Hand-over note after the visit: robot vacuum and mop cleaner

The customer is a household brand that sells only through its own web shop and online marketplaces. It wants a floor robot that sweeps, vacuums and wipes in one pass, for flats with hard floors and low rugs, often with pets. It is a middle-priced product, and they expect to sell 60,000 a year.

What they need:

- It must pass under furniture with 105 mm of clearance, measure no more than 400 mm across anything that sticks out, and turn out of a corner by itself.
- Mass up to 3.5 kg, empty.
- One hour of cleaning on a hard floor per charge, at an average draw of 17 W. At least 0.25 m/s.
- Room for at least 0.4 L of dirt, and 0.2 kg of it.
- It should cross door sills up to 10 mm high and must not drive down stairs.
- It must reach the dust along skirting boards, and not mark furniture.
- Everything that turns stops when someone lifts or opens the robot.
- The owner damps the wiping cloth by hand and takes it off to wash.

It has to use their existing dock: two sprung, round-tipped pins 70 mm apart, 49 mm behind the robot's front edge, pressing up on a face 13.5 mm above the floor. The dock gives 19 V and sends a 38 kHz infrared beacon.

Each robot travels alone in a parcel, so the carton will be dropped from 0.8 m. Most returns today are for brushes jammed with hair, tired batteries and parts that came loose on the way. Owners should clear hair without tools and change the battery with a screwdriver. Returned robots must open up for repair.

IEC 60335-2-2 applies, and the battery needs its UN 38.3 transport test.

Processes, suppliers and construction are open.

The designer's answer:

**What the floor and the parcel ask**

I plan for a 3.0 kg robot with 0.2 kg of dirt, which is 31 N on the floor. The hard cases are a 10 mm sill, a jammed roller, a bump at full speed and the dropped carton. An hour at 17 W needs 17 Wh. At 60,000 a year, moulds pay for nearly every plastic piece, so one moulding can carry many seats.

**A round body with the axle through its centre**

A D-shaped body gives a wider brush. But at 350 mm wide its square corners lie 247 mm from the axle's middle, so it needs a 495 mm circle to turn and sticks in corners. A round body, 350 mm across and 93 mm high, turns within its own outline.

The bin could be a drawer at the rear. Then 0.2 kg of dirt hangs about 125 mm behind the axle and unloads the nose by 0.25 N m, and the air has to pass the wheels first. I put the bin between the wheels, where the dirt stays within 55 mm of the axle. The price is a lid with a hinge and a latch. Two goosenecks swing the lid clear of its round opening. When it is shut, its ribs stand 0.7 mm above the bin's cover, so the bin can't jump out in the parcel while the latch holds.

From front to rear the order is caster, battery, roller, bin, filter, fan and exhaust slots. The main board lies flat above the battery.

**Roller, duct and bin**

The roller sweeps 43 mm over its bristles in a tunnel of 22 mm radius, which leaves 0.5 mm. Its bristles bend 1.5 mm on the floor. A soft lip behind it reaches the floor, and a ramp leads up to the bin's mouth, where a rubber flap keeps dirt in. Ahead of the filter's mesh the bin has about 74 × 119 × 58 mm, less the finger hollows in its cover: 0.48 L.

A motor in line with the roller would run out to about y = 140, through the side brush at y = 122. So it lies above the tunnel and drives through two spur stages, 52/12 × 28/20 = 6.07 to 1. Its 7,300 rpm become 1,200. If its 6 W are shaft power, they give 7.9 mN m; × 6.07 × 0.81 for losses is 0.039 N m, just above the 0.035 at which I rate the roller. Jammed, it draws 2 A. A shunt is to sense that, and how soon the controller must cut the motor off before it overheats has to be worked out.

Two side brushes with bought gearmotors bring in the dust from the edges. Their tips reach 3 mm beyond the body's full width on each side. A brushless 12 W fan motor carries the impeller directly, at 15,000 rpm on ball bearings.

**Wheel arms**

The wheels are 70 mm across. Each has a 5,000 rpm can motor and three spur stages of 12 to 48 teeth, 64 to 1. That gives 78 rpm and 0.29 m/s. Two stages of 8 to 1 would save a gear, but a 96-tooth wheel in module 0.8 measures 76.8 mm, more than the tyre.

The gear case is also the suspension arm. It swings 21 degrees about the motor's own axis, so the motor's leads hardly move. A tension spring pulls with 16.7 N on a 33 mm horn; the tyre is 60 mm from the pivot, so 16.7 × 33/60 = 9.2 N. Both springs push with 18 N, less than the robot's weight, so caster, rear rollers, mop and the arms' upper stops carry the rest. How it splits between them is to be tested.

Each wheel drive is rated at 0.1 N m. Its peak is 0.5, because a 10 mm sill asks for 0.38. For that the motor has to give 0.5/(64 × 0.73) = 10.7 mN m for a moment, 1.9 times its rated torque if its 3 W are shaft power, so its driver lets 0.7 A through. The last pinion's teeth then carry 0.5 N m / 19.2 mm = 26 N. That is about 27 N/mm² at their roots, less than half of what acetal yields at.

If the other 13 N all rest on a damp cloth with a friction of 0.5, each wheel needs 6.5/2 × 0.035 = 0.11 N m. That is just over the rating, so the motors' heat in long wiping is to be tested. If it is too much, the cloth must carry less. The 6 mm steel axle runs in two sintered bushes. A nut clamps its washer against the axle's shoulder, not against the plastic hub.

**Knocks, stairs and hands**

The bumper slides back 4 mm and closes a microswitch on the struck side. At full speed the robot carries 3.2 × 0.29²/2 = 0.13 J, and the two springs take only 0.008 J. Six infrared boards behind the window therefore have to slow it to 0.07 m/s first; whether they see dark or shiny furniture in time is to be tested. Six cliff sensors watch the floor at the nose, ahead of the wheels and at the rear edge. Switches on both wheel arms, the lid and the bin tell the controller to stop the drives.

**Battery and dock**

Ordinary lithium-ion cells would run longer. I choose lithium iron phosphate because it stands abuse better in parcels and returns, and lasts more charges. Four 18650 cells give 12.8 V × 1.6 Ah = 20.5 Wh. Cells of 1.4 Ah cost a little less, but their 17.9 Wh would leave only 5% for ageing. The pack is bought with its protection board. Two plated brass pads meet the dock's pins, and receivers at front and rear see its beacon.

**The cloth**

A plate with a wiping face 130 mm wide snaps under the rear. Hook tape holds the cloth, which peels off. There is no tank, pump or valve to leak in a parcel.

**How the pieces are made**

- The shells, housings and frames are moulded in PC-ABS. The chassis takes a V0 grade, because it surrounds battery and wiring.
- The gear covers with their spring horns, and the lid's hinge, are glass-filled PA6 for stiffness.
- In each mesh acetal runs against PA6, since like plastics wear each other.
- Tyres and side brush arms are TPU, moulded over their hubs.
- Roller core, beater blades and floor lip have one section along their length, so they are extruded.
- Foam, felt and cloth are die cut, the charging pads stamped, and axles and caster stem cold headed.

**Leads, assembly and repair**

Each unit plugs into a socket of its own on the main board; only the rear cliff sensors plug into the receiver boards beside them. Leads from the rear run in combs beside the bin well, clear of the wheels.

The chassis takes pads, sensors, caster, side motors and roller drive, then wheel arms, fan and main board. The upper body is lowered on and held by six screws from below. Rear shell and bumper slide on from their ends. Battery, roller, guard, side brushes and mop come last.

The brush guard snaps off, so the roller lifts out by hand. The caster pulls out too. Each side brush has a split stud that snaps into its gearmotor's output, so it pulls off as well; a screw there would need a tool. The battery sits behind a door with two screws.

**Check against the note**

- Height 105 mm: met, 93.
- Width 400 mm: met, 356 across both brush tips and 378 measured diagonally over one of them.
- Corners: the body turns on the spot; finding the way out is to be tested.
- Mass 3.5 kg: met by estimate, 3.0.
- One hour at 17 W: to be tested. On paper a new pack gives 20.5/17 = 1.2 h, so it can lose a sixth by ageing. At 27 W, with all drives at their rating, it is 45 minutes.
- Speed 0.25 m/s: met, 0.29.
- Dirt 0.4 L: met as volume, 0.48. The bin's mouth begins 12 mm above its floor, so filling it beyond that relies on the flap; to be tested, with the 0.2 kg.
- Sills of 10 mm: to be tested. Runners with a 23 degree slope lift the nose. The roller's gear case hangs 5 mm above the floor, and the mop's front edge alone would meet the sill squarely. So the case has a ramp of the same slope, which begins 10 mm up, and the mop plate has four runners from 11 mm down to 1.5 mm. Below them only the cloth's soft edge is left. A wheel that carries half the robot needs 15.7 N × 24.5 mm = 0.38 N m at the sill, and the drive's peak is 0.5. The tyres must also grip the sill's edge with a friction of 24.5/(35 − 10) = 0.98, which is to be tested. If they slip, they need a softer TPU or deeper lugs.
- Stairs: to be tested. With sensors only in front the robot would reverse blindly, so two look down at the rear edge, through notches in the mop plate. They see a stair's edge while the rear rollers are still 65 mm away from it. The front pair sees it only 24 mm ahead of the caster, 0.08 s at full speed, so the braking distance has to be worked out.
- Skirting boards and furniture: the brushes reach past the flank; pick-up and marks are to be tested.
- Low rugs: to be tested. The mop plate can't lift, so it drags the damp cloth over them; the customer must say whether owners may be asked to take it off first.
- Stop when lifted or opened: switches are fitted; the response is to be tested.
- Dock: the pads are in place. The pins must dip 1.4 mm under the bumper's strip and cross the openings of the front cliff sensors; to be tested, as is homing on the beacon. If the pins catch, the sensors must move.
- Hair without tools: missed in part. Roller, caster and side brushes come out by hand, but the brackets of the rear rollers are held by screws. They need pin seats that open downward, with a shorter slit than the caster's, which would cut them in two. Only 3.5 mm of each wheel shows below its bracket, so how fingers get hold of it has to be worked out too. How these seats and the side brushes hold in the parcel is to be tested; a side brush lets go at an estimated pull of 12 N.
- Cloth and battery: met. The cloth peels off its hook tape, and two screws free the battery's door.
- Repair: met. Once mop, side brushes, battery door, bumper and rear shell are off, six screws free the upper body.
- Carton drop, IEC 60335-2-2 and UN 38.3: to be tested. The snapped-on mop plate lets go at an estimated pull of 17 N, and the brush guard, which keeps the roller in, at 30 N, so the packing has to support both. The drops must also show that the caster and the lid's latch hold.
- Middle price: not costed.

The model below doesn't have the new seats of the rear rollers yet. They must be in it before moulds are ordered.

design.py (build123d, millimetres) builds the pieces and their assembly, and ends with product, the parts list, where each made piece names the folder of its shop programs. Its other words: bodies: what moves as one, the first standing still; joins: how the copies of a body hold; joints: a tree, each at 0 in the pose drawn; stops: copies that meet at the end of a range; couples: gears, screws, belts and cables; followers: pushed along until they touch; rolls: how it runs on the floor; springs: their two ends; cables: drawn only; order: each copy with the way it comes from, and how far; show: about six seconds of the product at work; along: threaded on before the wire is fixed; limbs: a latch, tab or flap that bends as part of its piece; yearly: how many are made in a year; spec: the ratings, loads, sizes and flows of such a product; turn: leaves its place by turning; drives: what moves each axis; tools: tool points with their payload. Part 1 of 4:

FILE: design.py
"""Robot vacuum and mop cleaner. x points to the rear, z up; the origin is on the floor under the centre."""

from functools import cache
from math import acos, asin, atan2, cos, degrees, hypot, pi, radians, sin, sqrt, tan

from build123d import *


# Moulding
SHELL, WALL, THIN, RIB = 3, 2.5, 2, 1.5
DRAFT, WALL_DRAFT = 0.6, 1
PLAY = 0.25  # running clearance between mouldings
GRIP, SLIP = 0.06, 0.1  # interference of a press fit; play of a slip fit
BOSS_D, PILOT_D, CLEAR_D, HEAD_ROOM_D = 6.5, 2.3, 3.3, 6.4  # for 2.9 mm thread-forming screws
SMALL_BOSS_D, SMALL_PILOT_D, SMALL_CLEAR_D = 5, 1.75, 2.5  # for 2.2 mm thread-forming screws
SWITCH_PILOT_D = 1.6  # for 2 mm thread-forming screws

# Flank: two arcs that meet at the waist
BODY_R, WAIST_Z, LOWER_R, UPPER_R = 175, 50, 47, 36
SKIRT_Z, SHELL_EDGE_R = 15.5, 147
SKIRT_R = BODY_R - LOWER_R + sqrt(LOWER_R**2 - (WAIST_Z - SKIRT_Z) ** 2)
BUMPER_END_X, BUMPER_CORNER_R = -15, 16
SHELL_END_X, SHELL_CORNER_R = 15, 10
BAND_X, BAND_SET_IN, BAND_SEAM = (-10, 14.4), 0.8, 0.4
RECESS_Z, RECESS_END_X, RECESS_DEPTH, RECESS_CORNER_R = (42, 70.5), -38, 5, 11
RECESS_BEVEL, EDGE_BLEND = 1.2, 0.8
WINDOW_Z, WINDOW_END_X, WINDOW_T, WINDOW_BULGE, WINDOW_LEDGE = (44, 68), -47, 1.8, 5, 3
CAP_D, CAP_Z, CAP_ANGLE = 17.5, 64, 45
VENT_ZS, VENT_H, VENT_HALF, VENT_BAR_Y = (35, 43, 51, 59), 3, 90, 28

# Top
TOP_Z, COVER_R, COVER_EDGE_Z, COVER_SEAT_Z, COVER_GAP = 93, 141, 86.5, 83.5, 0.6
DOME_R = (COVER_R**2 + (TOP_Z - COVER_EDGE_Z) ** 2) / (2 * (TOP_Z - COVER_EDGE_Z))
LID_X, LID_R, LID_GAP, LID_BEVEL = 41, 89, 0.8, 1.5
LENS_A, LENS_B, LENS_T = 55, 50, 1.2  # half axes of the display lens, about the front of the cover
BUTTON_X, BUTTON_A, BUTTON_B, BUTTON_TOP_Z, BUTTON_FOOT_Z, BUTTON_EAR_Z = -97, 6, 24, 91.3, 85.5, 86.6
LATCH_R, LATCH_HALF, LATCH_TOP_Z = (142.6, 152), 25, 86

# Chassis and upper body
UNDER_Z, FLOOR_Z, DECK_LOW_Z, DECK_Z = 14, 17, 77.5, 80.5
FRONT_R, REAR_R, RIM_R, BRIM_X = 153, 158, (139.5, 142), -150.5
POSTS, POST_Z = [(-57, 112), (96, 84), (126, 56)], 66
COVER_SCREWS = [(-112, 52), (-47.5, 28), (-20, 112), (55, 110), (108, 68)]  # the second pair stands beside the lid's stops
SHELL_SCREWS = [(149, 25), (96, 116)]
LUG_W, LUG_H = 7, 4.7
HOOK_T, MOP_HOOK_T, HOOK_W, HOOK_BARB, HOOK_Z = 1.3, 1.8, 6, 0.8, 22

# Lid hinge and latch
HINGE_X, HINGE_Z, HINGE_D, LID_OPEN = -66, 85.5, 4, 95
NECK_Y, NECK_T, NECK_R, NECK_SWEEP, SPOKE_T, LID_STOP_X = 16.9, 14, (22, 26), 97, 3.8, -50
NECK_OUT_Y = NECK_Y + NECK_T / 2
HINGE_SCREWS, HINGE_FOOT_X, HINGE_SEAT_Z = [(-37, NECK_Y), (-17, NECK_Y)], -12, 83.5
LID_FEET, LID_RIBS = [(112, 28)], [(-36, 118, 36), (-28, 110, 50)]
CATCH_X, CATCH_W, CATCH_LAP, CATCH_Z, CATCH_ROOF_Z = 121.5, 10, 2, 80.3, 84.9
LATCH_TRAVEL, TONGUE_HALF, TONGUE_Z = 3, 7, (80.7, 83.2)
LATCH_SPRING_X, LATCH_SPRING_D = (126.5, 135.5), 3
LID_SWITCH_AT, LID_SWITCH_D, LID_POP = (98, 58), 9, 4
PANEL_X, PANEL_HALF, PANEL_Z, PANEL_T = (-126, -80), 32, 81.3, 1.2
PANEL_SCREWS = [(-85, 27), (-116, 22)]
BUTTON_TRAVEL, BUTTON_PLAY, LAMP_X = 0.4, 0.45, -114

# Bumper guides, springs and switches
BUMPER_TRAVEL, BUMPER_YAW = 4, 0.8  # it slides back; struck on a flank, it swings between its front posts, and only that side's switch closes
GUIDES, GUIDE_D, GUIDE_PLAY = [(-133, 58), (-105, 104), (-43, 140)], 6, 0.4
STRIP_R, STRIP_Z, STRIP_SEAT_Z, STRIP_ANGLE = (151, 156.5), (12.1, 13.8), 12.5, 79
BUMPER_SPRING_X, BUMPER_SPRING_Y, BUMPER_SPRING_Z, BUMPER_SPRING_D = (-158, -138), 46, 34, 6
SWITCH_L, SWITCH_H, SWITCH_T, SWITCH_PITCH, SWITCH_HOLE_BACK = 12.8, 6.5, 5.8, 6.5, 5  # subminiature microswitch
PLUNGER_OUT, PLUNGER_TRAVEL, PLUNGER_PRESS = 3.4, 3, 2.3  # it switches after 1.2
BUMPER_SWITCH_GAP = 1.2
BUMPER_SWITCH_AT = (GUIDES[1][0] + LUG_W / 2 + BUMPER_SWITCH_GAP + PLUNGER_OUT, GUIDES[1][1], FLOOR_Z + 1.5)

# Drive wheels
WHEEL_R, WHEEL_W, WHEEL_Y, TYRE_R, RIM_OUT_R, LUGS = 35, 20, 120, 32, 29, 22
# Wheel arms (x runs from the pivot to the axle, z outward from the cover's face)
PIVOT_X, ARM_Y, ARM_DROP = 60, 88, 21
FINE, COARSE, PINION_TEETH, WHEEL_TEETH, SHIFT = 0.6, 0.8, 12, 48, 0.3
STAGE = WHEEL_TEETH / PINION_TEETH
PIN_XS = [k * FINE * (PINION_TEETH + WHEEL_TEETH) / 2 for k in (1, 2)]
ARM_ENDS, ARM_ROOM_Z, ARM_BACK_Z = [(0, 0, 17), (PIVOT_X, 0, 23)], (2, 18), 20.5
LAYER_A, LAYER_B, LAYER_C = (14.4, 17.2), (9.6, 13), (3.2, 8.2)  # 1.4 between wheels that overlap, for their float and tilt
ARM_SCREWS = [(43, 17), (43, -17), (-11.5, 0)]
TRUNNION_D, SLEEVE_D, SLEEVE_Z = 9, 28.6, 48
WHEEL_MOTOR_D, WHEEL_MOTOR_L, WHEEL_MOTOR_PITCH, WHEEL_MOTOR_RPM = 24.4, 31, 17, 5000  # 370-size can
AXLE_D, BUSH_D, INNER_BUSH_Z, OUTER_BUSH_Z = 6, 9, (0.8, 4.8), (24.2, 28.2)
COLLAR_AF, COLLAR_Z, SEAT_AF, SEAT_Z, AXLE_Z = 7, (5, 12), 5, (28.5, 36.5), (1.2, 43.5)
HORN_L, HORN_R, HORN_BACK, PEG_D, PEG_Z = 33, 3.5, 1.5, 5, 18.5
WELL_X, WELL_Y, WELL_OPEN_X = (-39, 78), (85.7, 132.5), 62
HOOD_Z, ARCH_R, ARCH_Y = 62, 37.3, 108.3
HOOD_SCREWS = [(-45.2, 122), (84.2, 104), (25, 79.5)]
ARM_SPRING_Y, ARM_SPRING_D, ANCHOR_X = 94, 7.6, -33
LEAD_X, LEAD_FORKS = 72, (92, 124)
PEG_DOWN_X = PIVOT_X - HORN_L * sin(radians(ARM_DROP))
PEG_DOWN_Z = WHEEL_R + HORN_L * cos(radians(ARM_DROP))
DROP_SWITCH_AT = (PEG_DOWN_X - PEG_D / 2 + PLUNGER_PRESS - PLUNGER_OUT, 105, PEG_DOWN_Z - SWITCH_T / 2)

# Rear rollers, and the caster
CASTER_X, CASTER_TRAIL, CUP_R, CUP_Z, STEM_BOSS_Z = -134, 7, 15.8, 27, 39
STEM_D, STEM_Z, STEM_COLLAR_D, STEM_COLLAR_Z = 3, (19, 42), 5, (CUP_Z - 1, CUP_Z)
STEM_GROOVE_D, STEM_GROOVE_Z, GRIP_RING_D, GRIP_RING_WIRE = 2.4, (STEM_BOSS_Z + 0.1, STEM_BOSS_Z + 0.6), 3.6, 0.35
IDLER_R, IDLER_W, IDLER_PIN_D, IDLER_PIN_L = 9, 12, 3, 16
REAR_ROLLER_AT, BRACKET_L, BRACKET_LOW_Z, BRACKET_PITCH = (60, 76), 34, 3.5, 28
SKID_X, SKID_R, SKID_LOW_Z = (45, 78), 148.5, 11  # the skid under each rear flank

# Roller brush and its drive (there y runs up from the roller's axis, z outward from the motor's face)
ROLLER_X, ROLLER_R, CORE_R, CORE_HALF, CORE_BORE = -65, 20, 10, 66, 8
BRISTLE_R, BLADE_R = 21.5, 20.5  # on the floor the bristles bend 1.5, the blades 0.5
BRISTLE_PITCH, BRISTLE_TUFTS, BRISTLE_LEAN = 4, 32, 28  # the rows are chevrons whose ends lead, and sweep toward the duct
FLANGE_T, SQUARE, FELT_T, SHOULDER_D, BLOCK_W, BLOCK_Y = 2.5, 6.5, 1, 8.8, 21, (80.5, 88.5)
TUNNEL_R, TUNNEL_HALF, TUNNEL_END_Y = 22, 80.5, 96
DUCT_HALF, MOUTH_X, MOUTH_Z = 42, -23.9, (31, 50)
TUNNEL_SCREWS, TUNNEL_EAR_Z = [(-34, 58), (-34, -58), (-70, -102.5)], 24
DRIVE_Y, DRIVE_ROOM_Z = 82.5, (2, 15.5)
ROLLER_TEETH = (12, 52, 20, 28)  # motor pinion and wheel in the fine module, pinion and output gear in the coarse one
DRIVE_PIN_Y = COARSE * (ROLLER_TEETH[2] + ROLLER_TEETH[3]) / 2
DRIVE_MOTOR_Y = DRIVE_PIN_Y + FINE * (ROLLER_TEETH[0] + ROLLER_TEETH[1]) / 2
ROLLER_RATIO = ROLLER_TEETH[1] / ROLLER_TEETH[0] * ROLLER_TEETH[3] / ROLLER_TEETH[2]
DRIVE_ENDS = [(0, 0, 14.8), (0, DRIVE_PIN_Y, 18.9), (0, DRIVE_MOTOR_Y, 15.5)]
DRIVE_LAYERS, DRIVE_BOSS_D, DRIVE_BOSS_Z = ((10, 13.8), (2.6, 8.4)), 19.6, -7.2
DRIVE_BUSH, STUB_BUSH = (16, 12, 8), (7, 4, 3)  # outside, bore and length of the output gear's two bushes
DRIVE_SCREWS, DRIVE_EARS = [(0, 49), (12.6, 34.5), (-12.6, 34.5)], [(19.5, 38), (-19.5, 38)]
ROLLER_MOTOR_D, ROLLER_MOTOR_L, ROLLER_MOTOR_PITCH, ROLLER_MOTOR_RPM = 27.7, 38, 16, 7300  # 385-size can
GUARD_X, GUARD_Z, GUARD_MOUTH_X, LIP_HALF = (-90.5, -33), (7.3, 9.45), (-84.5, -45), 66
GUARD_HOOKS = [(-86, 85.5), (-37, 72)]

# Side brushes, which the owner pulls off by hand
SIDE_X, SIDE_Y, SIDE_SEAT_Z, SIDE_RPM = -82, 122, 28, 150
SIDE_OFFSET, SIDE_ANGLE, SIDE_PITCH, SIDE_NOSE_D, SIDE_BOX_R = 42, 57, 16, 10.2, (6.5, 12.5)  # the gearbox reaches ahead and inward to its can
SIDE_CAN = SIDE_X - SIDE_OFFSET * cos(radians(SIDE_ANGLE)), SIDE_Y - SIDE_OFFSET * sin(radians(SIDE_ANGLE))
HUB_R, HUB_Z, HUB_SEAT_Z, HUB_SOCKET_Z, SIDE_HEX = 4.9, (8, 16), 10.2, 12, 5.5  # the hard hub stays above the brush guard
SIDE_BORE_D, SIDE_SNAP_D, SIDE_SNAP_Z = 3.4, 4.6, (17, 19.8)  # the output's bore, and the recess in it that holds the hub's stud
SIDE_RING_R, SIDE_RING_Z, SIDE_ARM_R = 9.5, (8, 11.4), 18
TUFT_R, TUFT_D, TUFT_ROOT, TUFT_Z, TUFT_DROOP = 56, 2.3, (9, 26), 11.3, 17  # the tips pass the flank by 3 and stay clear of the roller

# Bin, filter and fan (there z runs to the rear from the inlet face)
BIN_X, BIN_HALF, BIN_TOP_Z, BIN_CORNER_R, BIN_WALL = (-22.5, 78), 62, 77, 10, 2.2
BIN_WELL_X, BIN_WELL_HALF = (-25.5, 81), 67.3
FILTER_X, FILTER_HALF, FILTER_Z, FILTER_SEAL_T, MESH_T = (56.5, 66.5), 56.5, (22, 75), 5, 2
MESH_PEG_D, SEAL_T, SQUEEZE, GASKET_T, GASKET_INSET = 1.6, 4, 0.28, 1.5, (0.6, 4.6)
BIN_COVER_Z = (BIN_TOP_Z + 1.1, BIN_TOP_Z + 1.1 + THIN)
BIN_HINGE_Y, BIN_HINGE_XS, KNUCKLE_R, KNUCKLE_L, BIN_COVER_OPEN = 63.8, (2, 54), 2.3, 8, 207
BIN_CATCH_X, BIN_CATCH_Z, BIN_CATCH_W, BIN_CATCH_LAP, BIN_LATCH_W, BIN_LATCH_OPEN = 28, 58, 8, 0.8, 18, 3.4
BIN_RIB_X, BIN_RIB_Y, BIN_PRESS = 14, 64.4, 2  # a rib on the bin presses a microswitch
BIN_SWITCH_AT = (BIN_RIB_X, BIN_RIB_Y + 0.05 + PLUNGER_OUT - BIN_PRESS, FLOOR_Z + 4)
FAN_X, FAN_Z, FAN_R, FAN_L, INLET_R, GRILLE_PITCH, FAN_RPM = 80.3, 48, 29, 26, 13, 6.5, 15000
IMPELLER_R, IMPELLER_Z, IMPELLER_HUB_Z, SHROUD_ANGLE, BLADES, VANES = 23, (12.5, 14), 8.5, 20, 9, 7
FAN_PLATE_Z, FAN_MOTOR_D, FAN_MOTOR_L, FAN_MOTOR_PITCH = (17, 19), 28, 26, 16
FAN_MOTOR_HOLES = [(way * FAN_MOTOR_PITCH / 2, 0) for way in (1, -1)]
FAN_EAR_AT, GROMMET_H, GROMMET_BORE, GROMMET_NIP = (36, 18), 7, 4.5, 0.7
PLENUM_X, PLENUM_Y, FOAM_X = (90, 144.5), 46, (133, 139)

# Battery, charging pads, boards and sensors
PACK_X, PACK_W, PACK_L, PACK_H, PACK_ROOF_Z, DOOR_SCREW_Y = -104, 20, 132, 37.5, 54, 73.5  # four 18650 cells, two by two
PACK_PAD_T, PACK_HATCH = 2.5, ((PACK_X, -44), 18, 44)
RUNNER_X, RUNNER_NOSE_X, RUNNER_Y, RUNNER_LOW_Z, RUNNER_SLOPE = -144.5, -153, 19.5, 2.5, 23
PAD_AT, PAD_W, PAD_L, PAD_T, PAD_LEG_W, PAD_LEG_H = (-126, 35), 14, 20, 0.5, 6, 7
PAD_TAB_W, PAD_TAB_PITCH, PAD_TAB_H = 2.8, 4.1, 11.5  # blade for a 2.8 x 0.5 quick-connect receptacle, DIN 46244
ROCKER_AT, ROCKER_HOLE = (-8, -76), (19, 12.7)  # panel cut-out of a 21 x 15 rocker switch
BOARD_Z, BOARD_T, BOARD_SCREWS = 59.5, 1.6, [(-122, 35), (-77, 30)]
MAIN_NOSE = [(-145, 22), (-136, 31), (-136, 54), (-129, 61), (-129, 68)]
MAIN_OUTLINE = [*MAIN_NOSE, (-82, 68), (-82, 38), (-72, 38), (-72, -38), (-57, -38), (-57, -68), *[(x, -y) for x, y in MAIN_NOSE[::-1]]]
EYE_R, EYE_Z, EYE_ANGLES, REAR_EYE_R, REAR_EYE_Z = 149, 46.5, (7.5, 29.5, 60), 149, 58
EYE_X, EYE_HALF, REAR_EYE_HALF, EYE_PEG_Y, EYE_PEG_D = (-9.5, 9.5), 11.5, 6, 5, 1.6
EYE_HOOD_X, EYE_HOOD_H, EYE_HOOD_T, EYE_TAB_T, EYE_CELL_HALF, EYE_SLIT = (-3, 14), 9.8, 1.2, 1.5, 4, 3
CLIFFS, CLIFF_L, CLIFF_W, CLIFF_H = [(-139.5, 31, 90), (-59, 129, 0), (115.7, 84.1, -54)], 14, 7, 11
CLIFF_EAR, CLIFF_EAR_Z, CLIFF_TILT = 7.2, (5, 6.5), 35  # tilted outward, the front pair sees the floor 24 ahead of the caster

# Sockets on the main board, one for each unit: x, y and angle; and the combs that hold the leads beside the bin well
SOCKETS = {"battery": (-75, -52, 0), "switch": (-63, -52, 0), "dock": (-139, 0, 90), "roller": (-77.5, 18, 90), "fan": (-77, -18, 90), "panel": (-76.5, 0, 90), "lid": (-92.5, 47.5, 90), "bin": (-92.5, 41.5, 90),
           "nose eye": (-131.5, 42.5, 90), "front cliff": (-128, 53.5, 90), "corner eye": (-122.5, 64.5, 0), "flank eye": (-111.5, 64.5, 0), "side": (-103, 64.5, 0), "side cliff": (-95.3, 64.5, 0),
           "bumper": (-87.5, 64.5, 0), "receiver": (-85.5, 58, 90), "wheel": (-86, 46.5, 90), "drop": (-92.5, 54, 90)}
SOCKET_Z, LOOM_Z, POWER_PITCH, POWER_PLUG_L = BOARD_Z + BOARD_T + 6, 74.5, 3.96, 13.5
COMB_XS, COMB_YS, COMB_SLOT, COMB_LOW_Z = (-22, 38), (74.3, 79), 3.1, 58

# Mop plate
MOP_X, MOP_R, MOP_FLANGE_X, MOP_FLANGE_R, MOP_Z, MOP_FLANGE_Z = (45, 135), 65, 80, 146, 3, 11
MOP_HOOKS, CLOTH_T = [(92, 52)], 2
MOP_RUNNER_YS, MOP_RUNNER_Z = (18, 50), 1.5


# Sketches

def mirrored(places):
    """Each place, and its twin on the other side of the robot."""
    return [(p[0], side * p[1], *p[2:]) for p in places for side in (1, -1)]


def polar(r, angle):
    return r * cos(radians(angle)), r * sin(radians(angle))


def lean(height, draft=DRAFT):
    return abs(height) * tan(radians(draft))


def rect(x0, x1, y0, y1, r=0):
    with BuildSketch() as s:
        with Locations(((x0 + x1) / 2, (y0 + y1) / 2)):
            Rectangle(abs(x1 - x0), abs(y1 - y0))
        if r:
            fillet(s.vertices(), r)
    return s.sketch


def tile(at, length, width, angle=0, r=0):
    return Location((*at[:2], 0), angle) * rect(-length / 2, length / 2, -width / 2, width / 2, r)


def discs(places, d):
    with BuildSketch() as s:
        with Locations(*places):
            Circle(d / 2)
    return s.sketch


def disc(r, x=0):
    """A circle on the centre line, its seam toward the front."""
    return Location((x, 0, 0), 180) * discs([(0, 0)], 2 * r)


def oval(x, a, b):
    with BuildSketch() as s:
        with Locations((x, 0)):
            Ellipse(a, b)
    return s.sketch


def hexagon(across_flats):
    with BuildSketch() as s:
        RegularPolygon(across_flats / 2, 6, major_radius=False)
    return s.sketch


def polygon(points, r=0):
    area = sum(a[0] * b[1] - a[1] * b[0] for a, b in zip(points, [*points[1:], points[0]]))
    with BuildSketch() as s:
        Polygon(*(points if area > 0 else points[::-1]), align=None)
        if r:
            fillet(s.vertices(), r)
    return s.sketch


def hull(circles, grow=0):
    """A row of circles (x, y, r), joined by their outer tangents."""
    loop = [Vector(x, y) for x, y, _ in circles], [r + grow for *_, r in circles]
    centres, radii = (v + v[-2:0:-1] for v in loop)
    count, normals = len(centres), []
    for k in range(count):
        step = centres[(k + 1) % count] - centres[k]
        normals.append(atan2(step.Y, step.X) - acos((radii[k] - radii[(k + 1) % count]) / step.length))
    on = lambda k, a: centres[k % count] + Vector(cos(a), sin(a)) * radii[k % count]
    with BuildSketch() as s:
        with BuildLine():
            for k in range(count):
                before, after = normals[k - 1], normals[k]
                ThreePointArc(on(k, before), on(k, before + (after - before) % (2 * pi) / 2), on(k, after))
                Line(on(k, after), on(k + 1, after))
        make_face()
    return s.sketch


def both(*sketches):
    """The faces of the sketches, and their twins on the other side of the robot."""
    faces = [f for s in sketches for f in s.faces()]
    return faces + [f.mirror(Plane.XZ) for f in faces]


@cache
def teeth(module, count, shift=0.0, phase=0.0):
    """A spur gear's outline: 20 degree pressure angle, 0.2 module of backlash in a pair."""
    involute = lambda a: tan(a) - a
    pitch = module * count / 2
    base, tip, root = pitch * cos(radians(20)), pitch + module * (1 + shift), pitch - module * (1.25 - shift)
    half = lambda r: degrees((pi / 2 - 0.1 + 2 * shift * tan(radians(20))) / count + involute(radians(20)) - involute(acos(min(base / r, 1))))
    foot = base if base > root + 0.15 else root
    flank_radii = (foot, (foot + tip) / 2, tip)
    edges = []
    for k in range(count):
        middle, following = (k + phase) * 360 / count, (k + 1 + phase) * 360 / count
        rise, fall = ([polar(r, middle + way * half(r)) for r in flank_radii] for way in (-1, 1))
        gap = [fall[0], *([polar(root, middle + half(foot)), polar(root, following - half(foot))] if foot > root else []), polar(foot, following - half(foot))]
        edges += [Edge.make_three_point_arc(*rise), Edge.make_line(rise[2], fall[2]), Edge.make_three_point_arc(*fall[::-1])]
        edges += [Edge.make_line(a, b) for a, b in zip(gap, gap[1:])]
    return Face(Wire(edges))


# Features: each acts on the piece that is being built

SIDE_VIEW = Plane((0, 0, 0), (1, 0, 0), (0, -1, 0))  # a sketch in x and z, drawn out along -y
END_VIEW = Plane.YZ  # a sketch in y and z, drawn out along x


def prism(sketch, start, end, draft=DRAFT, plane=Plane.XY):
    """The sketch drawn out from start to end along the plane's normal; it narrows by the draft as it goes."""
    solids = []
    for face in sketch if isinstance(sketch, list) else sketch.faces():
        solid = Solid.extrude(Pos(0, 0, start) * face, (0, 0, end - start))
        if draft:
            sides = [f for f in solid.faces() if abs(f.normal_at().Z) < 0.5]
            solid = solid.draft(sides, Plane((0, 0, start), z_dir=(0, 0, end - start)), draft)
        solids.append(plane.location * solid)
    return solids


def pad(sketch, start, end, draft=DRAFT, plane=Plane.XY):
    add(prism(sketch, start, end, draft, plane))


def pocket(sketch, start, end, draft=DRAFT, plane=Plane.XY):
    add(prism(sketch, start, end, draft, plane), mode=Mode.SUBTRACT)


def rib(sketch, root, tip, plane=Plane.XY):
    """The sketch is the size at the tip; the rib thickens toward its root."""
    pad(sketch, tip, root, -DRAFT, plane)


def bosses(places, d, root, tip, plane=Plane.XY):
    rib([discs([p], d).face() for p in places], root, tip, plane)


def holes(places, d, mouth, end, draft=0, plane=Plane.XY):
    pocket([discs([p], d).face() for p in places], mouth, end, draft, plane)


def lead_in(at, d, mouth, way, size=0.5):
    """The chamfer at the mouth of a bore that runs on up (1) or down (-1)."""
    holes([at], d + 2 * size, mouth, mouth + way * (size + 0.2), 45)


def bearing_seat(at, d, mouth, floor):
    """A press-fit bore with a lead-in."""
    holes([at], d - GRIP, mouth, floor)
    holes([at], d + 0.6, mouth, mouth + (1.2 if floor > mouth else -1.2), 16)


def turned(points, r=0):
    """A solid of revolution about z, from its section (radius, height)."""
    return Solid.revolve(Plane.XZ.location * polygon(points, r).face(), 360, Axis.Z)


def screw_wells(places, top):
    """Hollow posts that take a screw from below."""
    bosses(places, HEAD_ROOM_D + 2.6, FLOOR_Z - 1, top)
    holes(places, HEAD_ROOM_D, top - THIN, UNDER_Z - 1, -DRAFT)
    holes(places, CLEAR_D, top + 1, top - THIN - 1)


def screw_posts(places, top, d=BOSS_D, pilot=PILOT_D):
    """Tall posts that take a screw from above, cored out from below."""
    bosses(places, d, FLOOR_Z - 1, top)
    holes(places, pilot, top + 1, top - 9)
    holes(places, d - 2.4, top - 10.5, UNDER_Z - 1, -DRAFT)


def hook_windows(places, root, catch):
    """Behind each barb, the window through which the mould reaches it."""
    windows = []
    for x, y in mirrored(places):
        way, foot = 1 if y > 0 else -1, root - 4
        shaft = prism(rect(x - HOOK_W / 2 - 0.4, x + HOOK_W / 2 + 0.4, y, y + 1.4 * way), catch + 1.2, foot, -DRAFT)[0]
        roof = [(y + way * u, catch + u - 0.3) for u in (-1, 2)]
        windows.append(shaft & prism(polygon([*roof, (y + 2 * way, foot), (y - way, foot)]), x - HOOK_W, x + HOOK_W, 0, END_VIEW)[0])
    return windows


def snap_hooks(places, root, catch, t=HOOK_T):
    """Arms that rise from root, each with a barb at catch. The barb holds at 45 degrees, and a pull frees it."""
    for x, y in mirrored(places):
        way = 1 if y > 0 else -1
        section = [(-t - 2 * lean(catch - root), root - 1), (HOOK_BARB, root - 1), (HOOK_BARB, catch + 0.9), (-0.5, catch + 3.3), (0.05 - t, catch + 3.3)]
        arm = prism(polygon([(y + way * u, z) for u, z in section]), x - HOOK_W, x + HOOK_W, 0, END_VIEW)[0]
        add(arm & prism(tile((x, y), HOOK_W, 8), catch + 3.5, root - 2, -DRAFT)[0])
    add(hook_windows(places, root, catch), mode=Mode.SUBTRACT)


# The skin

@cache
def flank(inset, start, sweep):
    """The body inside the flank, set in by inset, over a sector that begins at start degrees from the rear."""
    low, high = (BODY_R - LOWER_R, WAIST_Z), (BODY_R - UPPER_R, WAIST_Z)
    with BuildPart() as p:
        with BuildSketch(Plane.XZ.rotated((0, 0, start))):
            with BuildLine():
                below = CenterArc(low, LOWER_R - inset, -80, 80)
                above = CenterArc(high, UPPER_R - inset, 0, 90)
                Polyline(above @ 1, (0, (above @ 1).Y), (0, (below @ 0).Y), below @ 0)
            make_face()
        revolve(axis=Axis.Z, revolution_arc=sweep)
    return p.solid()


def front(inset):
    return flank(inset, 90, 180)


def rear(inset):
    return flank(inset, -90, 180)


def skirt_cut():
    """What lies under the shells' lower edge, which is square to the flank."""
    angle = -degrees(asin((WAIST_Z - SKIRT_Z) / LOWER_R))
    edge = [(BODY_R - LOWER_R + u, WAIST_Z + v) for u, v in (polar(LOWER_R + 5, angle), polar(LOWER_R - 5, angle))]
    return turned([(0, -5), (edge[0][0], -5), *edge, (0, edge[1][1])]).rotate(Axis.Z, 90)


def gate_pad(way):
    # A small flat under the middle of a shell's lower edge, where it is gated
    pad(rect(way * (SKIRT_R - 1), way * (SKIRT_R + 0.8), -7.5, 7.5), SKIRT_Z, SKIRT_Z + 1.5, 0)


def shell_plan(end_x, corner, inset=0):
    """Bumper or rear shell from above: beyond end_x and outside the top rim."""
    way = end_x / abs(end_x)
    with BuildSketch() as s:
        add(rect(end_x + way * inset, 200 * way, -200, 200))
        add(disc(SHELL_EDGE_R + inset), rotation=180 if end_x < 0 else 0, mode=Mode.SUBTRACT)
        fillet([v for v in s.vertices() if abs(v.Y) < 190], corner - inset)
    return s.sketch


def skin_edges(builder):
    """The edges that the last cut has left on the outside of the flank."""
    def on_skin(edge):
        x, y, z = edge @ 0.5
        arc = UPPER_R if z > WAIST_Z else LOWER_R
        return abs(hypot(hypot(x, y) - BODY_R + arc, z - WAIST_Z) - arc) < 0.01

    return builder.edges(Select.NEW).filter_by(on_skin)


def band_prism(y0, y1):
    return prism(rect(*BAND_X, y0, y1), UNDER_Z, TOP_Z)[0]


def band_skin():
    """The skin of both side bands, from the chassis to the top rim."""
    return [flank(BAND_SET_IN, a, 30) - flank(BAND_SET_IN + WALL, a - 5, 40) for a in (75, 255)]


def dome_z(r, inset=0):
    return TOP_Z - DOME_R + sqrt((DOME_R - inset) ** 2 - r**2)


def domed_disc(r, inset, low, edge=0):
    """A disc from low up to the dome, set in by inset, with a drafted side and a rounded edge."""
    with BuildPart() as p:
        with BuildSketch(Plane.YZ) as s:
            with BuildLine():
                ThreePointArc(*[(y, dome_z(y, inset)) for y in (0, r / 2, r)])
                Polyline((r, dome_z(r, inset)), (r + 0.05, low), (0, low), (0, dome_z(0, inset)))
            make_face()
            if edge:
                fillet(max(s.vertices().sort_by(Axis.X)[-2:], key=lambda v: v.Y), edge)
        revolve(axis=Axis.Z)
    return p.solid()


@cache
def dome(inset=0):
    """All that lies under the domed top, set in by inset."""
    return domed_disc(COVER_R + 20, inset, 50)


def window_band(zs, end_x, corner, grow=0):
    """A band round the bumper's front with rounded ends; it opens toward the front by the draft."""
    z0, z1, x1, taper = zs[0] - grow, zs[1] + grow, end_x + grow, lean(BODY_R + 5 + end_x)
    with BuildSketch() as s:
        add(polygon([(-BODY_R - 5, z0 - taper / 3), (x1, z0 + 2 * taper / 3), (x1, z1 - 2 * taper / 3), (-BODY_R - 5, z1 + taper / 3)]))
        fillet(s.vertices().sort_by(Axis.X)[-2:], corner + grow)
    return prism(s.sketch, -190, 190, 0, SIDE_VIEW)[0]


def window_pane():
    """The window's band, which ends in a shallow arc."""
    half = (WINDOW_Z[1] - WINDOW_Z[0]) / 2
    r = (half**2 + WINDOW_BULGE**2) / (2 * WINDOW_BULGE)
    end = discs([(WINDOW_END_X - r, WINDOW_Z[0] + half)], 2 * r) + rect(-BODY_R - 5, WINDOW_END_X - r, 0, TOP_Z)
    return window_band(WINDOW_Z, WINDOW_END_X + 1, 1) & prism(end, -190, 190, 0, SIDE_VIEW)[0]


def cap_plane(side):
    """On the flank at a round cap, with its normal pointing out."""
    tilt = degrees(asin((CAP_Z - WAIST_Z) / UPPER_R))
    out, up = polar(1, tilt)
    at = (*polar(BODY_R - UPPER_R + UPPER_R * out, side * CAP_ANGLE), CAP_Z)
    return Plane(at, (*polar(1, side * CAP_ANGLE + 90), 0), (*polar(out, side * CAP_ANGLE), up))


def lug(x, y, way, z):
    """A screw lug that reaches from a shell's inside along x to just past (x, y)."""
    tip = x + way * LUG_W / 2
    return prism(rect(y - LUG_W / 2, y + LUG_W / 2, z, z + LUG_H), tip, tip - way * 50, -DRAFT, END_VIEW)[0]


# Outer pieces

LUG_LIFT = 0.6  # room for a lug's draft above the chassis floor


def make_bumper():
    with BuildPart() as p:
        add(front(0))
        add(front(SHELL), mode=Mode.SUBTRACT)
        # Recess for the window, with its wall carried on behind it
        add((front(1) & window_band(RECESS_Z, RECESS_END_X, RECESS_CORNER_R, THIN)) - front(RECESS_DEPTH + THIN))
        add(window_band(RECESS_Z, RECESS_END_X, RECESS_CORNER_R) - front(RECESS_DEPTH), mode=Mode.SUBTRACT)
        chamfer(skin_edges(p), RECESS_BEVEL)
        add(window_band(WINDOW_Z, WINDOW_END_X - WINDOW_BULGE, RECESS_CORNER_R - 1, -WINDOW_LEDGE), mode=Mode.SUBTRACT)
        add(prism(shell_plan(BUMPER_END_X, BUMPER_CORNER_R), 0, TOP_Z, 0), mode=Mode.INTERSECT)
        fillet(skin_edges(p), EDGE_BLEND)
        add(skirt_cut(), mode=Mode.SUBTRACT)
        gate_pad(-1)
        # Lugs for the strip, spring pegs, and skids that ride on the upper body
        inside = [lug(x, y, 1, FLOOR_Z + LUG_LIFT) for x, y in mirrored(GUIDES)]
        for y in (BUMPER_SPRING_Y, -BUMPER_SPRING_Y):
            inside += prism(tile((y, BUMPER_SPRING_Z), RIB, 9), BUMPER_SPRING_X[0], -BODY_R, -DRAFT, END_VIEW)
            inside += prism(discs([(y, BUMPER_SPRING_Z)], 4), BUMPER_SPRING_X[0] + 4, -BODY_R, -DRAFT, END_VIEW)
        for y in (35, -35, 95, -95):
            inside += prism(rect(y - RIB / 2, y + RIB / 2, DECK_Z + PLAY, DECK_Z + 4), -sqrt((SHELL_EDGE_R + 1) ** 2 - y**2), -BODY_R, -DRAFT, END_VIEW)
        add([feature & front(0.6) for feature in inside])
        holes(mirrored(GUIDES), SMALL_PILOT_D, FLOOR_Z - 1, FLOOR_Z + LUG_H + 2)
    return p.part


def make_window():
    with BuildPart() as p:
        add(front(RECESS_DEPTH - WINDOW_T))
        add(front(RECESS_DEPTH), mode=Mode.SUBTRACT)
        add(window_pane(), mode=Mode.INTERSECT)
    return p.part


def latch_notch():
    """The room in which the latch slides, from above."""
    with BuildSketch() as s:
        add(disc(LATCH_R[1] + 0.4, LATCH_TRAVEL))
        add(polygon([(130, -LATCH_HALF - 1.2), (170, -LATCH_HALF), (170, LATCH_HALF), (130, LATCH_HALF + 1.2)]), mode=Mode.INTERSECT)
    return s.sketch


def make_rear_shell(drilled=True):
    with BuildPart() as p:
        add(rear(0))
        add(rear(SHELL), mode=Mode.SUBTRACT)
        add(prism(shell_plan(SHELL_END_X, SHELL_CORNER_R), 0, TOP_Z, 0), mode=Mode.INTERSECT)
        fillet(skin_edges(p), EDGE_BLEND)
        add(skirt_cut(), mode=Mode.SUBTRACT)
        gate_pad(1)
        pocket(latch_notch(), DECK_LOW_Z - 0.5, TOP_Z, 0)
        # Exhaust slots; the two bars that cross them
        spans = [(-VENT_HALF, -VENT_BAR_Y - 1.5), (-VENT_BAR_Y + 1.5, VENT_BAR_Y - 1.5), (VENT_BAR_Y + 1.5, VENT_HALF)]
        slots = [rect(y0, y1, z - VENT_H / 2 - 0.2, z + VENT_H / 2 + 0.2).face() for z in VENT_ZS for y0, y1 in spans]
        pocket(slots, BODY_R + 1, BODY_R - 45, DRAFT, END_VIEW)
        for side in (1, -1) if drilled else ():
            holes([(0, 0)], CAP_D, 2, -6, 0, cap_plane(side))
        # Screw lugs
        add([lug(x, y, -1, FLOOR_Z + LUG_LIFT) & rear(0.6) for x, y in mirrored(SHELL_SCREWS)])
        holes(mirrored(SHELL_SCREWS), SMALL_PILOT_D, FLOOR_Z - 1, FLOOR_Z + LUG_H + 2)
    return p.part


def make_round_cap():
    """An infrared window that follows the flank; z is its outward normal."""
    back = cap_plane(1).location.inverse()
    with BuildPart() as p:
        pad(discs([(0, 0)], CAP_D - 0.08), 1, -4, 0)
        add(back * rear(-0.3), mode=Mode.INTERSECT)
        add(prism(discs([(0, 0)], CAP_D - 3), -5, 1, WALL_DRAFT)[0] & (back * rear(1.3)), mode=Mode.SUBTRACT)
    return p.part


def lens_plan(grow=0):
    return oval(-COVER_R, LENS_A + grow, LENS_B + grow)


def button_plan(grow=0):
    return oval(BUTTON_X, BUTTON_A + grow, BUTTON_B + grow)


def hinge_saddles():
    return both(rect(HINGE_X - 4.5, HINGE_X + 4.5, NECK_OUT_Y + 0.4, NECK_OUT_Y + 3.2))


def make_top_cover():
    with BuildPart() as p:
        add(domed_disc(COVER_R, 0, COVER_SEAT_Z, 1))
        add(domed_disc(COVER_R - THIN, WALL, COVER_SEAT_Z - 1), mode=Mode.SUBTRACT)
        # Opening for the lid, with a bevel that follows the dome
        pocket(disc(LID_R + LID_GAP, LID_X), COVER_SEAT_Z, TOP_Z + 1, 0)
        chamfer(p.edges(Select.LAST).filter_by(lambda e: e.length > LID_R).sort_by(Axis.Z)[-1], LID_BEVEL)
        # Seat of the display lens
        add(prism(lens_plan(0.3), COVER_SEAT_Z, TOP_Z, 0)[0] - dome(LENS_T), mode=Mode.SUBTRACT)
        # Screw bosses, hinge caps and latch keeper
        inside = prism([discs([at], SMALL_BOSS_D).face() for at in mirrored(COVER_SCREWS)], DECK_Z, TOP_Z, -DRAFT)
        inside += prism(hinge_saddles(), HINGE_Z + 0.1, TOP_Z, -DRAFT)
        # Stops of the open lid, each on a screw boss with two gussets
        (x, y), stop = COVER_SCREWS[1], HINGE_Z + SPOKE_T / 2 + (LID_STOP_X - HINGE_X) * tan(radians(LID_OPEN - NECK_SWEEP))
        inside += prism(both(rect(LID_STOP_X, x + 0.8, NECK_OUT_Y - 2.8, y)), stop, TOP_Z, 0)
        inside += prism(both(rect(x - 0.8, x + 0.8, y, y + 11.5), rect(x - 11.5, x, y - 0.7, y + 0.7)), DECK_Z, TOP_Z, -DRAFT)
        inside += prism(both(rect(133, 137.5, 4, 5.5)), TONGUE_Z[1] + PLAY, TOP_Z, 0)
        add([feature & dome(WALL - 0.6) for feature in inside])
        for at in mirrored(COVER_SCREWS):
            holes([at], SMALL_PILOT_D + 0.05, DECK_Z, dome_z(hypot(*at), 1.5), DRAFT)
        holes([(HINGE_X, HINGE_Z)], HINGE_D + PLAY, -40, 40, 0, SIDE_VIEW)
        pocket(button_plan(0.3), COVER_SEAT_Z, TOP_Z, 0)
        pocket(tile((LAMP_X, 0), 9, 32, r=2), COVER_SEAT_Z, TOP_Z, 0)  # the lamps shine through here
    return p.part


def make_display_lens():
    with BuildPart() as p:
        add(domed_disc(COVER_R, 0, COVER_SEAT_Z, 1))
        add(dome(LENS_T), mode=Mode.SUBTRACT)
        add(prism(lens_plan(), COVER_SEAT_Z, TOP_Z, 0), mode=Mode.INTERSECT)
        pocket(button_plan(0.3), COVER_SEAT_Z, TOP_Z, 0)
    return p.part


TACT_H, TACT_TOP_Z = 3, PANEL_Z + PANEL_T + 4.3  # 6 x 6 x 4.3 tactile switch


def make_start_button():
    with BuildPart() as p:
        with BuildSketch(Plane.XY.offset(BUTTON_FOOT_Z)):
            add(button_plan())
        with BuildSketch(Plane.XY.offset(BUTTON_TOP_Z + 1)):
            add(button_plan(-0.2))
        loft()
        add(dome(dome_z(BUTTON_X) - BUTTON_TOP_Z), mode=Mode.INTERSECT)
        fillet(p.faces().sort_by(Axis.Z)[-1].edges(), 0.8)
        # Ears that trap it, the hollow and the stem that presses the switch
        pad(tile((BUTTON_X, 0), 4, 2 * BUTTON_B + 6.6, r=1), BUTTON_FOOT_Z, BUTTON_EAR_Z, 0)
        with BuildSketch(Plane.XY.offset(BUTTON_FOOT_Z - 0.1)):
            add(oval(BUTTON_X, BUTTON_A - 1.4, BUTTON_B - 2))
        with BuildSketch(Plane.XY.offset(BUTTON_TOP_Z - 1.9)):
            add(oval(BUTTON_X, BUTTON_A - 1.55, BUTTON_B - 2.15))
        loft(mode=Mode.SUBTRACT)
        bosses([(BUTTON_X, 0)], 2.5, BUTTON_TOP_Z - 1.5, TACT_TOP_Z)
    return p.part


def make_lid():
    rib_z = DECK_Z + 0.3
    with BuildPart() as p:
        pad(discs([(LID_X, 0)], 2 * LID_R), DECK_Z, TOP_Z + 1, 0)
        add(dome(), mode=Mode.INTERSECT)
        add(dome(WALL), mode=Mode.SUBTRACT)
        # Bosses for the hinge, feet, stiffening ribs and catch
        inside = prism([discs([at], SMALL_BOSS_D).face() for at in mirrored(HINGE_SCREWS)], HINGE_Z, TOP_Z, -DRAFT)
        inside += prism([tile(at, RIB, 8).face() for at in mirrored(LID_FEET)], DECK_Z, TOP_Z, -DRAFT)
        inside += prism(both(*[rect(x0, x1, y - 0.7, y + 0.7) for x0, x1, y in LID_RIBS]), rib_z, TOP_Z, -DRAFT)
        stepped = polygon([(HINGE_SCREWS[0][0], HINGE_Z + 0.2), (HINGE_FOOT_X + 0.5, HINGE_Z + 0.2), (HINGE_FOOT_X + 4, rib_z), (CATCH_X - 4, rib_z), (CATCH_X - 4.2, TOP_Z), (HINGE_SCREWS[0][0], TOP_Z)])
        inside += [blade & prism(stepped, -40, 40, 0, SIDE_VIEW)[0] for blade in prism(both(rect(-60, 140, NECK_Y - 0.7, NECK_Y + 0.7)), rib_z - 0.1, TOP_Z, -DRAFT)]
        inside += prism(rect(CATCH_X - THIN, CATCH_X, -CATCH_W / 2, CATCH_W / 2), DECK_LOW_Z, TOP_Z, -DRAFT)
        inside += prism(rect(CATCH_X - 1, CATCH_X + CATCH_LAP + 0.6, -CATCH_W / 2, CATCH_W / 2), CATCH_ROOF_Z, TOP_Z, 0)
        add([feature & dome(1) for feature in inside])
        barb = [(CATCH_X - 1, DECK_LOW_Z), (CATCH_X + 0.6, DECK_LOW_Z), (CATCH_X + CATCH_LAP + 0.3, CATCH_Z - 0.6), (CATCH_X + CATCH_LAP + 0.3, CATCH_Z), (CATCH_X - 1, CATCH_Z)]
        pad(polygon(barb), -CATCH_W / 2 + 0.5, CATCH_W / 2 - 0.5, 0, SIDE_VIEW)
        holes(mirrored(HINGE_SCREWS), SMALL_PILOT_D, HINGE_Z - 1, HINGE_Z + 5.2)
    return p.part


def about_hinge(r, angle):
    return HINGE_X + polar(r, angle)[0], HINGE_Z + polar(r, angle)[1]


def neck_sector(r):
    with BuildSketch() as s:
        add(discs([(HINGE_X, HINGE_Z)], 2 * r))
        add(polygon([(HINGE_X, HINGE_Z), *[about_hinge(40, -NECK_SWEEP * k / 2) for k in range(3)]]), mode=Mode.INTERSECT)
    return s.sketch


def neck_section():
    """A gooseneck from the side: a spoke down from the pivot, and an arc up to the lid."""
    with BuildSketch() as s:
        add(neck_sector(NECK_R[1]))
        add(discs([(HINGE_X, HINGE_Z)], 2 * NECK_R[0]), mode=Mode.SUBTRACT)
        add(tile(about_hinge(NECK_R[1] / 2 - 0.05, -NECK_SWEEP), NECK_R[1] - 0.1, SPOKE_T, -NECK_SWEEP))
    return s.sketch


def make_lid_hinge():
    # Two goosenecks on a foot lift the round lid clear of its opening
    with BuildPart() as p:
        for y in (NECK_Y, -NECK_Y):
            add(prism(neck_section(), -40, 40, 0, SIDE_VIEW)[0] & prism(tile((HINGE_X, y), 80, NECK_T), HINGE_Z + 2, HINGE_Z - 30)[0])
        for y in (NECK_Y - NECK_T / 2, -NECK_OUT_Y - 3.6):
            pad(discs([(HINGE_X, HINGE_Z)], HINGE_D), y, y + NECK_T + 3.6, 0, SIDE_VIEW)
        pad(rect(HINGE_X + NECK_R[0] + 0.5, HINGE_FOOT_X, -NECK_OUT_Y - 1, NECK_OUT_Y + 1, 1), HINGE_Z, HINGE_Z - SHELL, 0)
        holes(mirrored(HINGE_SCREWS), SMALL_CLEAR_D, HINGE_Z + 1, HINGE_Z - SHELL)
        holes(mirrored(HINGE_SCREWS), 4.7, HINGE_Z - SHELL - 1, HINGE_SEAT_Z)
    return p.part


def latch_plan(inset=0):
    with BuildSketch() as s:
        add(disc(LATCH_R[1] - inset))
        add(disc(LATCH_R[0] + inset), mode=Mode.SUBTRACT)
        add(rect(100, 170, inset - LATCH_HALF, LATCH_HALF - inset), mode=Mode.INTERSECT)
        fillet(s.vertices(), 2.5 - inset)
    return s.sketch


LATCH_WING_X = (130, 134)


def make_lid_latch():
    with BuildPart() as p:
        pad(latch_plan(), TONGUE_Z[0], LATCH_TOP_Z, WALL_DRAFT)
        fillet(p.faces().sort_by(Axis.Z)[-1].edges(), 1)
        # Tongue with its ramp, stop wings and spring window
        tip = CATCH_X + 0.3
        pad(polygon([(tip, TONGUE_Z[0]), (LATCH_R[0] + 1, TONGUE_Z[0]), (LATCH_R[0] + 1, TONGUE_Z[1]), (tip + 1.8, TONGUE_Z[1]), (tip, TONGUE_Z[0] + 0.7)]), -TONGUE_HALF, TONGUE_HALF, 0, SIDE_VIEW)
        pad(rect(*LATCH_WING_X, -TONGUE_HALF - 4, TONGUE_HALF + 4), *TONGUE_Z, 0)
        pocket(latch_plan(1.6), TONGUE_Z[0] - 1, LATCH_TOP_Z - 1.8, WALL_DRAFT)
        pocket(rect(LATCH_SPRING_X[0], LATCH_SPRING_X[1] + 2.3, -1.8, 1.8), DECK_Z, LATCH_TOP_Z, 0)
    return p.part


def bin_well(grow=0):
    return rect(BIN_WELL_X[0] - grow, BIN_WELL_X[1] + grow, -BIN_WELL_HALF - grow, BIN_WELL_HALF + grow, BIN_CORNER_R + 2 + grow)


def rim_plan():
    """The rim round the top and the two bands that flow out of it, at the height of the waist."""
    x0, x1 = BAND_X[0] + lean(WAIST_Z - UNDER_Z), BAND_X[1] - lean(WAIST_Z - UNDER_Z)
    with BuildSketch() as s:
        add(disc(SHELL_EDGE_R - 0.2))
        add(rect(0, 200, -200, 200), mode=Mode.INTERSECT)
        Circle(RIM_R[1] + 0.9)
        add(rect(x0, x1, -190, 190))
        fillet([v for v in s.vertices() if abs(v.X - x0) < 0.01 and abs(v.Y) < 180], BUMPER_CORNER_R)
        fillet([v for v in s.vertices() if abs(v.X - x1) < 0.01 and abs(v.Y) < 180], SHELL_CORNER_R + 0.3)
    return s.sketch

def make_upper_body():
    with BuildPart() as p:
        # Deck, with the wall on which the top cover sits
        add(turned([(0, DECK_LOW_Z), (RIM_R[1] - 0.1, DECK_LOW_Z), (RIM_R[1], COVER_SEAT_Z), (RIM_R[0], COVER_SEAT_Z), (RIM_R[0] - 0.1, DECK_Z), (0, DECK_Z)]).rotate(Axis.Z, 90))
        brim = turned([(140, DECK_LOW_Z), (FRONT_R - 1.8, DECK_LOW_Z), (FRONT_R - 1.9, DECK_LOW_Z + 1), (FRONT_R - 5.8, DECK_Z),
                       (RIM_R[1] + 0.8, DECK_Z), (RIM_R[1] + 0.7, COVER_SEAT_Z - 0.1), (140, COVER_SEAT_Z - 0.1)])
        add(brim & prism(rect(BRIM_X, -30, -160, 160), 0, TOP_Z, 0)[0])
        # Rim and upper halves of the side bands
        skin = flank(BAND_SET_IN, 180, 360) - flank(BAND_SET_IN + WALL, 180, 360) - prism(disc(COVER_R + COVER_GAP), 0, TOP_Z, 0)[0]
        add(skin & prism(rim_plan(), WAIST_Z + BAND_SEAM, TOP_Z)[0])
        add(prism(latch_notch(), DECK_Z, TOP_Z, 0)[0] - prism(discs([(0, 0)], 2 * RIM_R[1] + 0.2), DECK_Z - 1, COVER_SEAT_Z, 0)[0], mode=Mode.SUBTRACT)
        # Bin well with its notches for duct, fan and bin switch
        pad(bin_well(SHELL), DECK_Z - 1, FLOOR_Z + 0.3, WALL_DRAFT)
        pocket(bin_well(), DECK_Z, FLOOR_Z, WALL_DRAFT)
        pocket(bin_well(1), DECK_Z, DECK_Z - 1.3, 45)
        pocket(rect(BIN_WELL_X[0] - 6, BIN_WELL_X[0] + 6, -DUCT_HALF - 5, DUCT_HALF + 5), FLOOR_Z - 1, MOUTH_Z[1] + 5, 2)
        pocket(rect(BIN_WELL_X[1] - 6, BIN_WELL_X[1] + 6, -FAN_R + 1, FAN_R - 1), FLOOR_Z - 1, FAN_Z + FAN_R - 3, 2)
        pocket(tile((BIN_RIB_X, BIN_WELL_HALF), SWITCH_L + 3, 12), FLOOR_Z - 1, BIN_SWITCH_AT[2] + SWITCH_T + 1.5, 2)
        # Ribs under the top cover and under the hinge
        rib(both(rect(HINGE_X - 3, BIN_WELL_X[0] - 1.5, COVER_SCREWS[1][1] + 3, COVER_SCREWS[1][1] + 3 + RIB)), DECK_LOW_Z + 1, DECK_LOW_Z - 6)
        ribs = [rect(x, x + RIB, 94, sqrt(RIM_R[0] ** 2 - max(abs(x), abs(x + RIB)) ** 2) + 1) for x in (-70, -45, 0, 22, 44, 84)]
        ribs += [rect(-sqrt(RIM_R[0] ** 2 - (y + RIB) ** 2) - 1, x, y, y + RIB) for x, y in ((-44, 41), (-36, 62), (-16, 78), (101, 93))]
        pad(both(*ribs), DECK_Z - 1, COVER_SEAT_Z - 0.2, 0)
        # Bosses to the chassis, seats of the control board, hinge saddles, latch guides and switch socket
        bosses(mirrored(POSTS), BOSS_D, DECK_Z - 1, POST_Z)
        holes(mirrored(POSTS), PILOT_D, POST_Z, DECK_LOW_Z, DRAFT)
        holes(mirrored(COVER_SCREWS), SMALL_CLEAR_D + 0.3, DECK_LOW_Z - 1, DECK_Z + 1)
        pad(discs(mirrored(PANEL_SCREWS), SMALL_BOSS_D), DECK_LOW_Z - 2.5, PANEL_Z, 0)
        holes(mirrored(PANEL_SCREWS), SMALL_PILOT_D, PANEL_Z + 1, DECK_LOW_Z - 3)
        pad(discs([(BUTTON_X, 0)], 3), DECK_Z - 1, PANEL_Z, 0)
        rib(hinge_saddles(), DECK_Z - 1, HINGE_Z)
        holes([(HINGE_X, HINGE_Z)], HINGE_D + PLAY, -40, 40, 0, SIDE_VIEW)
        pocket(both(rect(HINGE_X - 6, HINGE_X + NECK_R[1] + 1, NECK_Y - NECK_T / 2 - 0.6, NECK_OUT_Y + 0.3)), DECK_LOW_Z - 1, DECK_Z + 1, 0)
        pocket(tile((PANEL_X[1] + 4, 0), 4, 16, r=1), DECK_LOW_Z - 1, DECK_Z + 1, 0)  # the ribbon passes here
        pocket(rect(CATCH_X - 3.5, CATCH_X + 3.5, -CATCH_W / 2 - 0.8, CATCH_W / 2 + 0.8), DECK_LOW_Z - 1, DECK_Z + 1, 0)
        pocket(rect(135, 150, -TONGUE_HALF - PLAY, TONGUE_HALF + PLAY), DECK_Z, TOP_Z, 0)
        keeper = TONGUE_HALF + PLAY, TONGUE_HALF + 4
        pad(both(rect(LATCH_WING_X[0] - 5, LATCH_WING_X[0], *keeper), rect(LATCH_WING_X[1] + LATCH_TRAVEL, RIM_R[0] + 0.5, *keeper)), DECK_Z - 1, TONGUE_Z[1], 0)
        pad(rect(LATCH_SPRING_X[1], LATCH_SPRING_X[1] + THIN, -1.5, 1.5), DECK_Z - 1, COVER_SEAT_Z, 0)
        pad(discs([LID_SWITCH_AT], LID_SWITCH_D + 3), DECK_Z - 1, DECK_LOW_Z - 2.5)
        holes([LID_SWITCH_AT], LID_SWITCH_D, DECK_Z + 1, DECK_LOW_Z - 3)
    return p.part


# Chassis

def eye_places():
    """Each infrared board: x, y, z of its screw and the way it looks, in degrees from the rear."""
    return [(*polar(EYE_R, 180 - side * a), EYE_Z, 180 - side * a) for a in EYE_ANGLES for side in (1, -1)]


def receiver_places():
    """The same for the receiver board behind each round cap."""
    return [(*polar(REAR_EYE_R, side * CAP_ANGLE), REAR_EYE_Z, side * CAP_ANGLE) for side in (1, -1)]


def beside(at, distance, angle):
    return at[0] + polar(distance, angle)[0], at[1] + polar(distance, angle)[1]


def side_screws():
    return mirrored([beside(SIDE_CAN, way * SIDE_PITCH / 2, SIDE_ANGLE + 90) for way in (1, -1)])


def guide_room(x):
    """How far a post of the bumper may move to each side."""
    return GUIDE_PLAY + (x - GUIDES[0][0]) * sin(radians(BUMPER_YAW))


def wall_sector(first, last):
    """A piece of the front wall between two angles from straight ahead."""
    return polygon([polar(r, 180 - a) for r, a in ((140, first), (160, first), (160, last), (140, last))])


def switch_holes(at, angle=0):
    """The two holes of a microswitch whose back faces along angle: the first takes a pin, the second the screw."""
    return [beside(beside(at, SWITCH_HOLE_BACK, angle), side * SWITCH_PITCH / 2, 90 + angle % 180) for side in (-1, 1)]


def cliff_places():
    """Each cliff sensor: x, y and angle, and the place of its screw."""
    places = [(x, side * y, angle if side > 0 else 180 - angle) for x, y, angle in CLIFFS for side in (1, -1)]
    return [(x, y, angle, beside((x, y), CLIFF_EAR, angle - 90)) for x, y, angle in places]


def wheel_well(grow=0):
    return rect(WELL_X[0] - grow, WELL_X[1] + grow, WELL_Y[0] - grow, WELL_Y[1] + grow, 1.5 + grow)


def tied_boss(at, d):
    """A boss of the wheel housing, with the web that ties it to the well's wall."""
    inward = (0, 5) if WELL_X[0] < at[0] < WELL_X[1] else (5 if at[0] < 0 else -5, 0)
    return discs([at], d).face(), tile((at[0] + inward[0] * 0.75, at[1] + inward[1] * 0.75), *((RIB, 3) if inward[1] else (3, RIB))).face()


def arm_saddles():
    """The two bores in which a wheel arm swings, half in the chassis and half in the housing."""
    axis = [(PIVOT_X, WHEEL_R)]
    return [*prism(discs(axis, TRUNNION_D + PLAY), -WELL_Y[0] - 2, -WELL_Y[0] + 4, 0, SIDE_VIEW), *prism(discs(axis, SLEEVE_D + PLAY), -WELL_Y[1] + 2, -WELL_Y[1] - 4, 0, SIDE_VIEW)]


def pack_pocket(grow=0):
    return tile((PACK_X, 0), PACK_W + 1.6 + 2 * grow, PACK_L + 2 + 2 * grow, r=1.5 + grow)


def mouth_x(z):
    """The duct's mouth leans as the bin's wall does."""
    return MOUTH_X + (MOUTH_Z[0] - z) * tan(radians(WALL_DRAFT))


def ramp_section(drop=0):
    """The floor of the duct, from behind the roller up to the bin's mouth."""
    foot, crest = (ROLLER_X + TUNNEL_R + 0.5, FLOOR_Z), (MOUTH_X - 3.5, MOUTH_Z[0])
    if drop:
        return [(foot[0] + 0.6, UNDER_Z - 0.1), (crest[0] + 0.8, crest[1] - drop), (MOUTH_X - drop + 0.2, crest[1] - drop), (mouth_x(UNDER_Z) - drop + 0.2, UNDER_Z - 0.1)]
    return [(foot[0], FLOOR_Z - 1), foot, crest, (MOUTH_X, MOUTH_Z[0]), (mouth_x(FLOOR_Z - 1), FLOOR_Z - 1)]
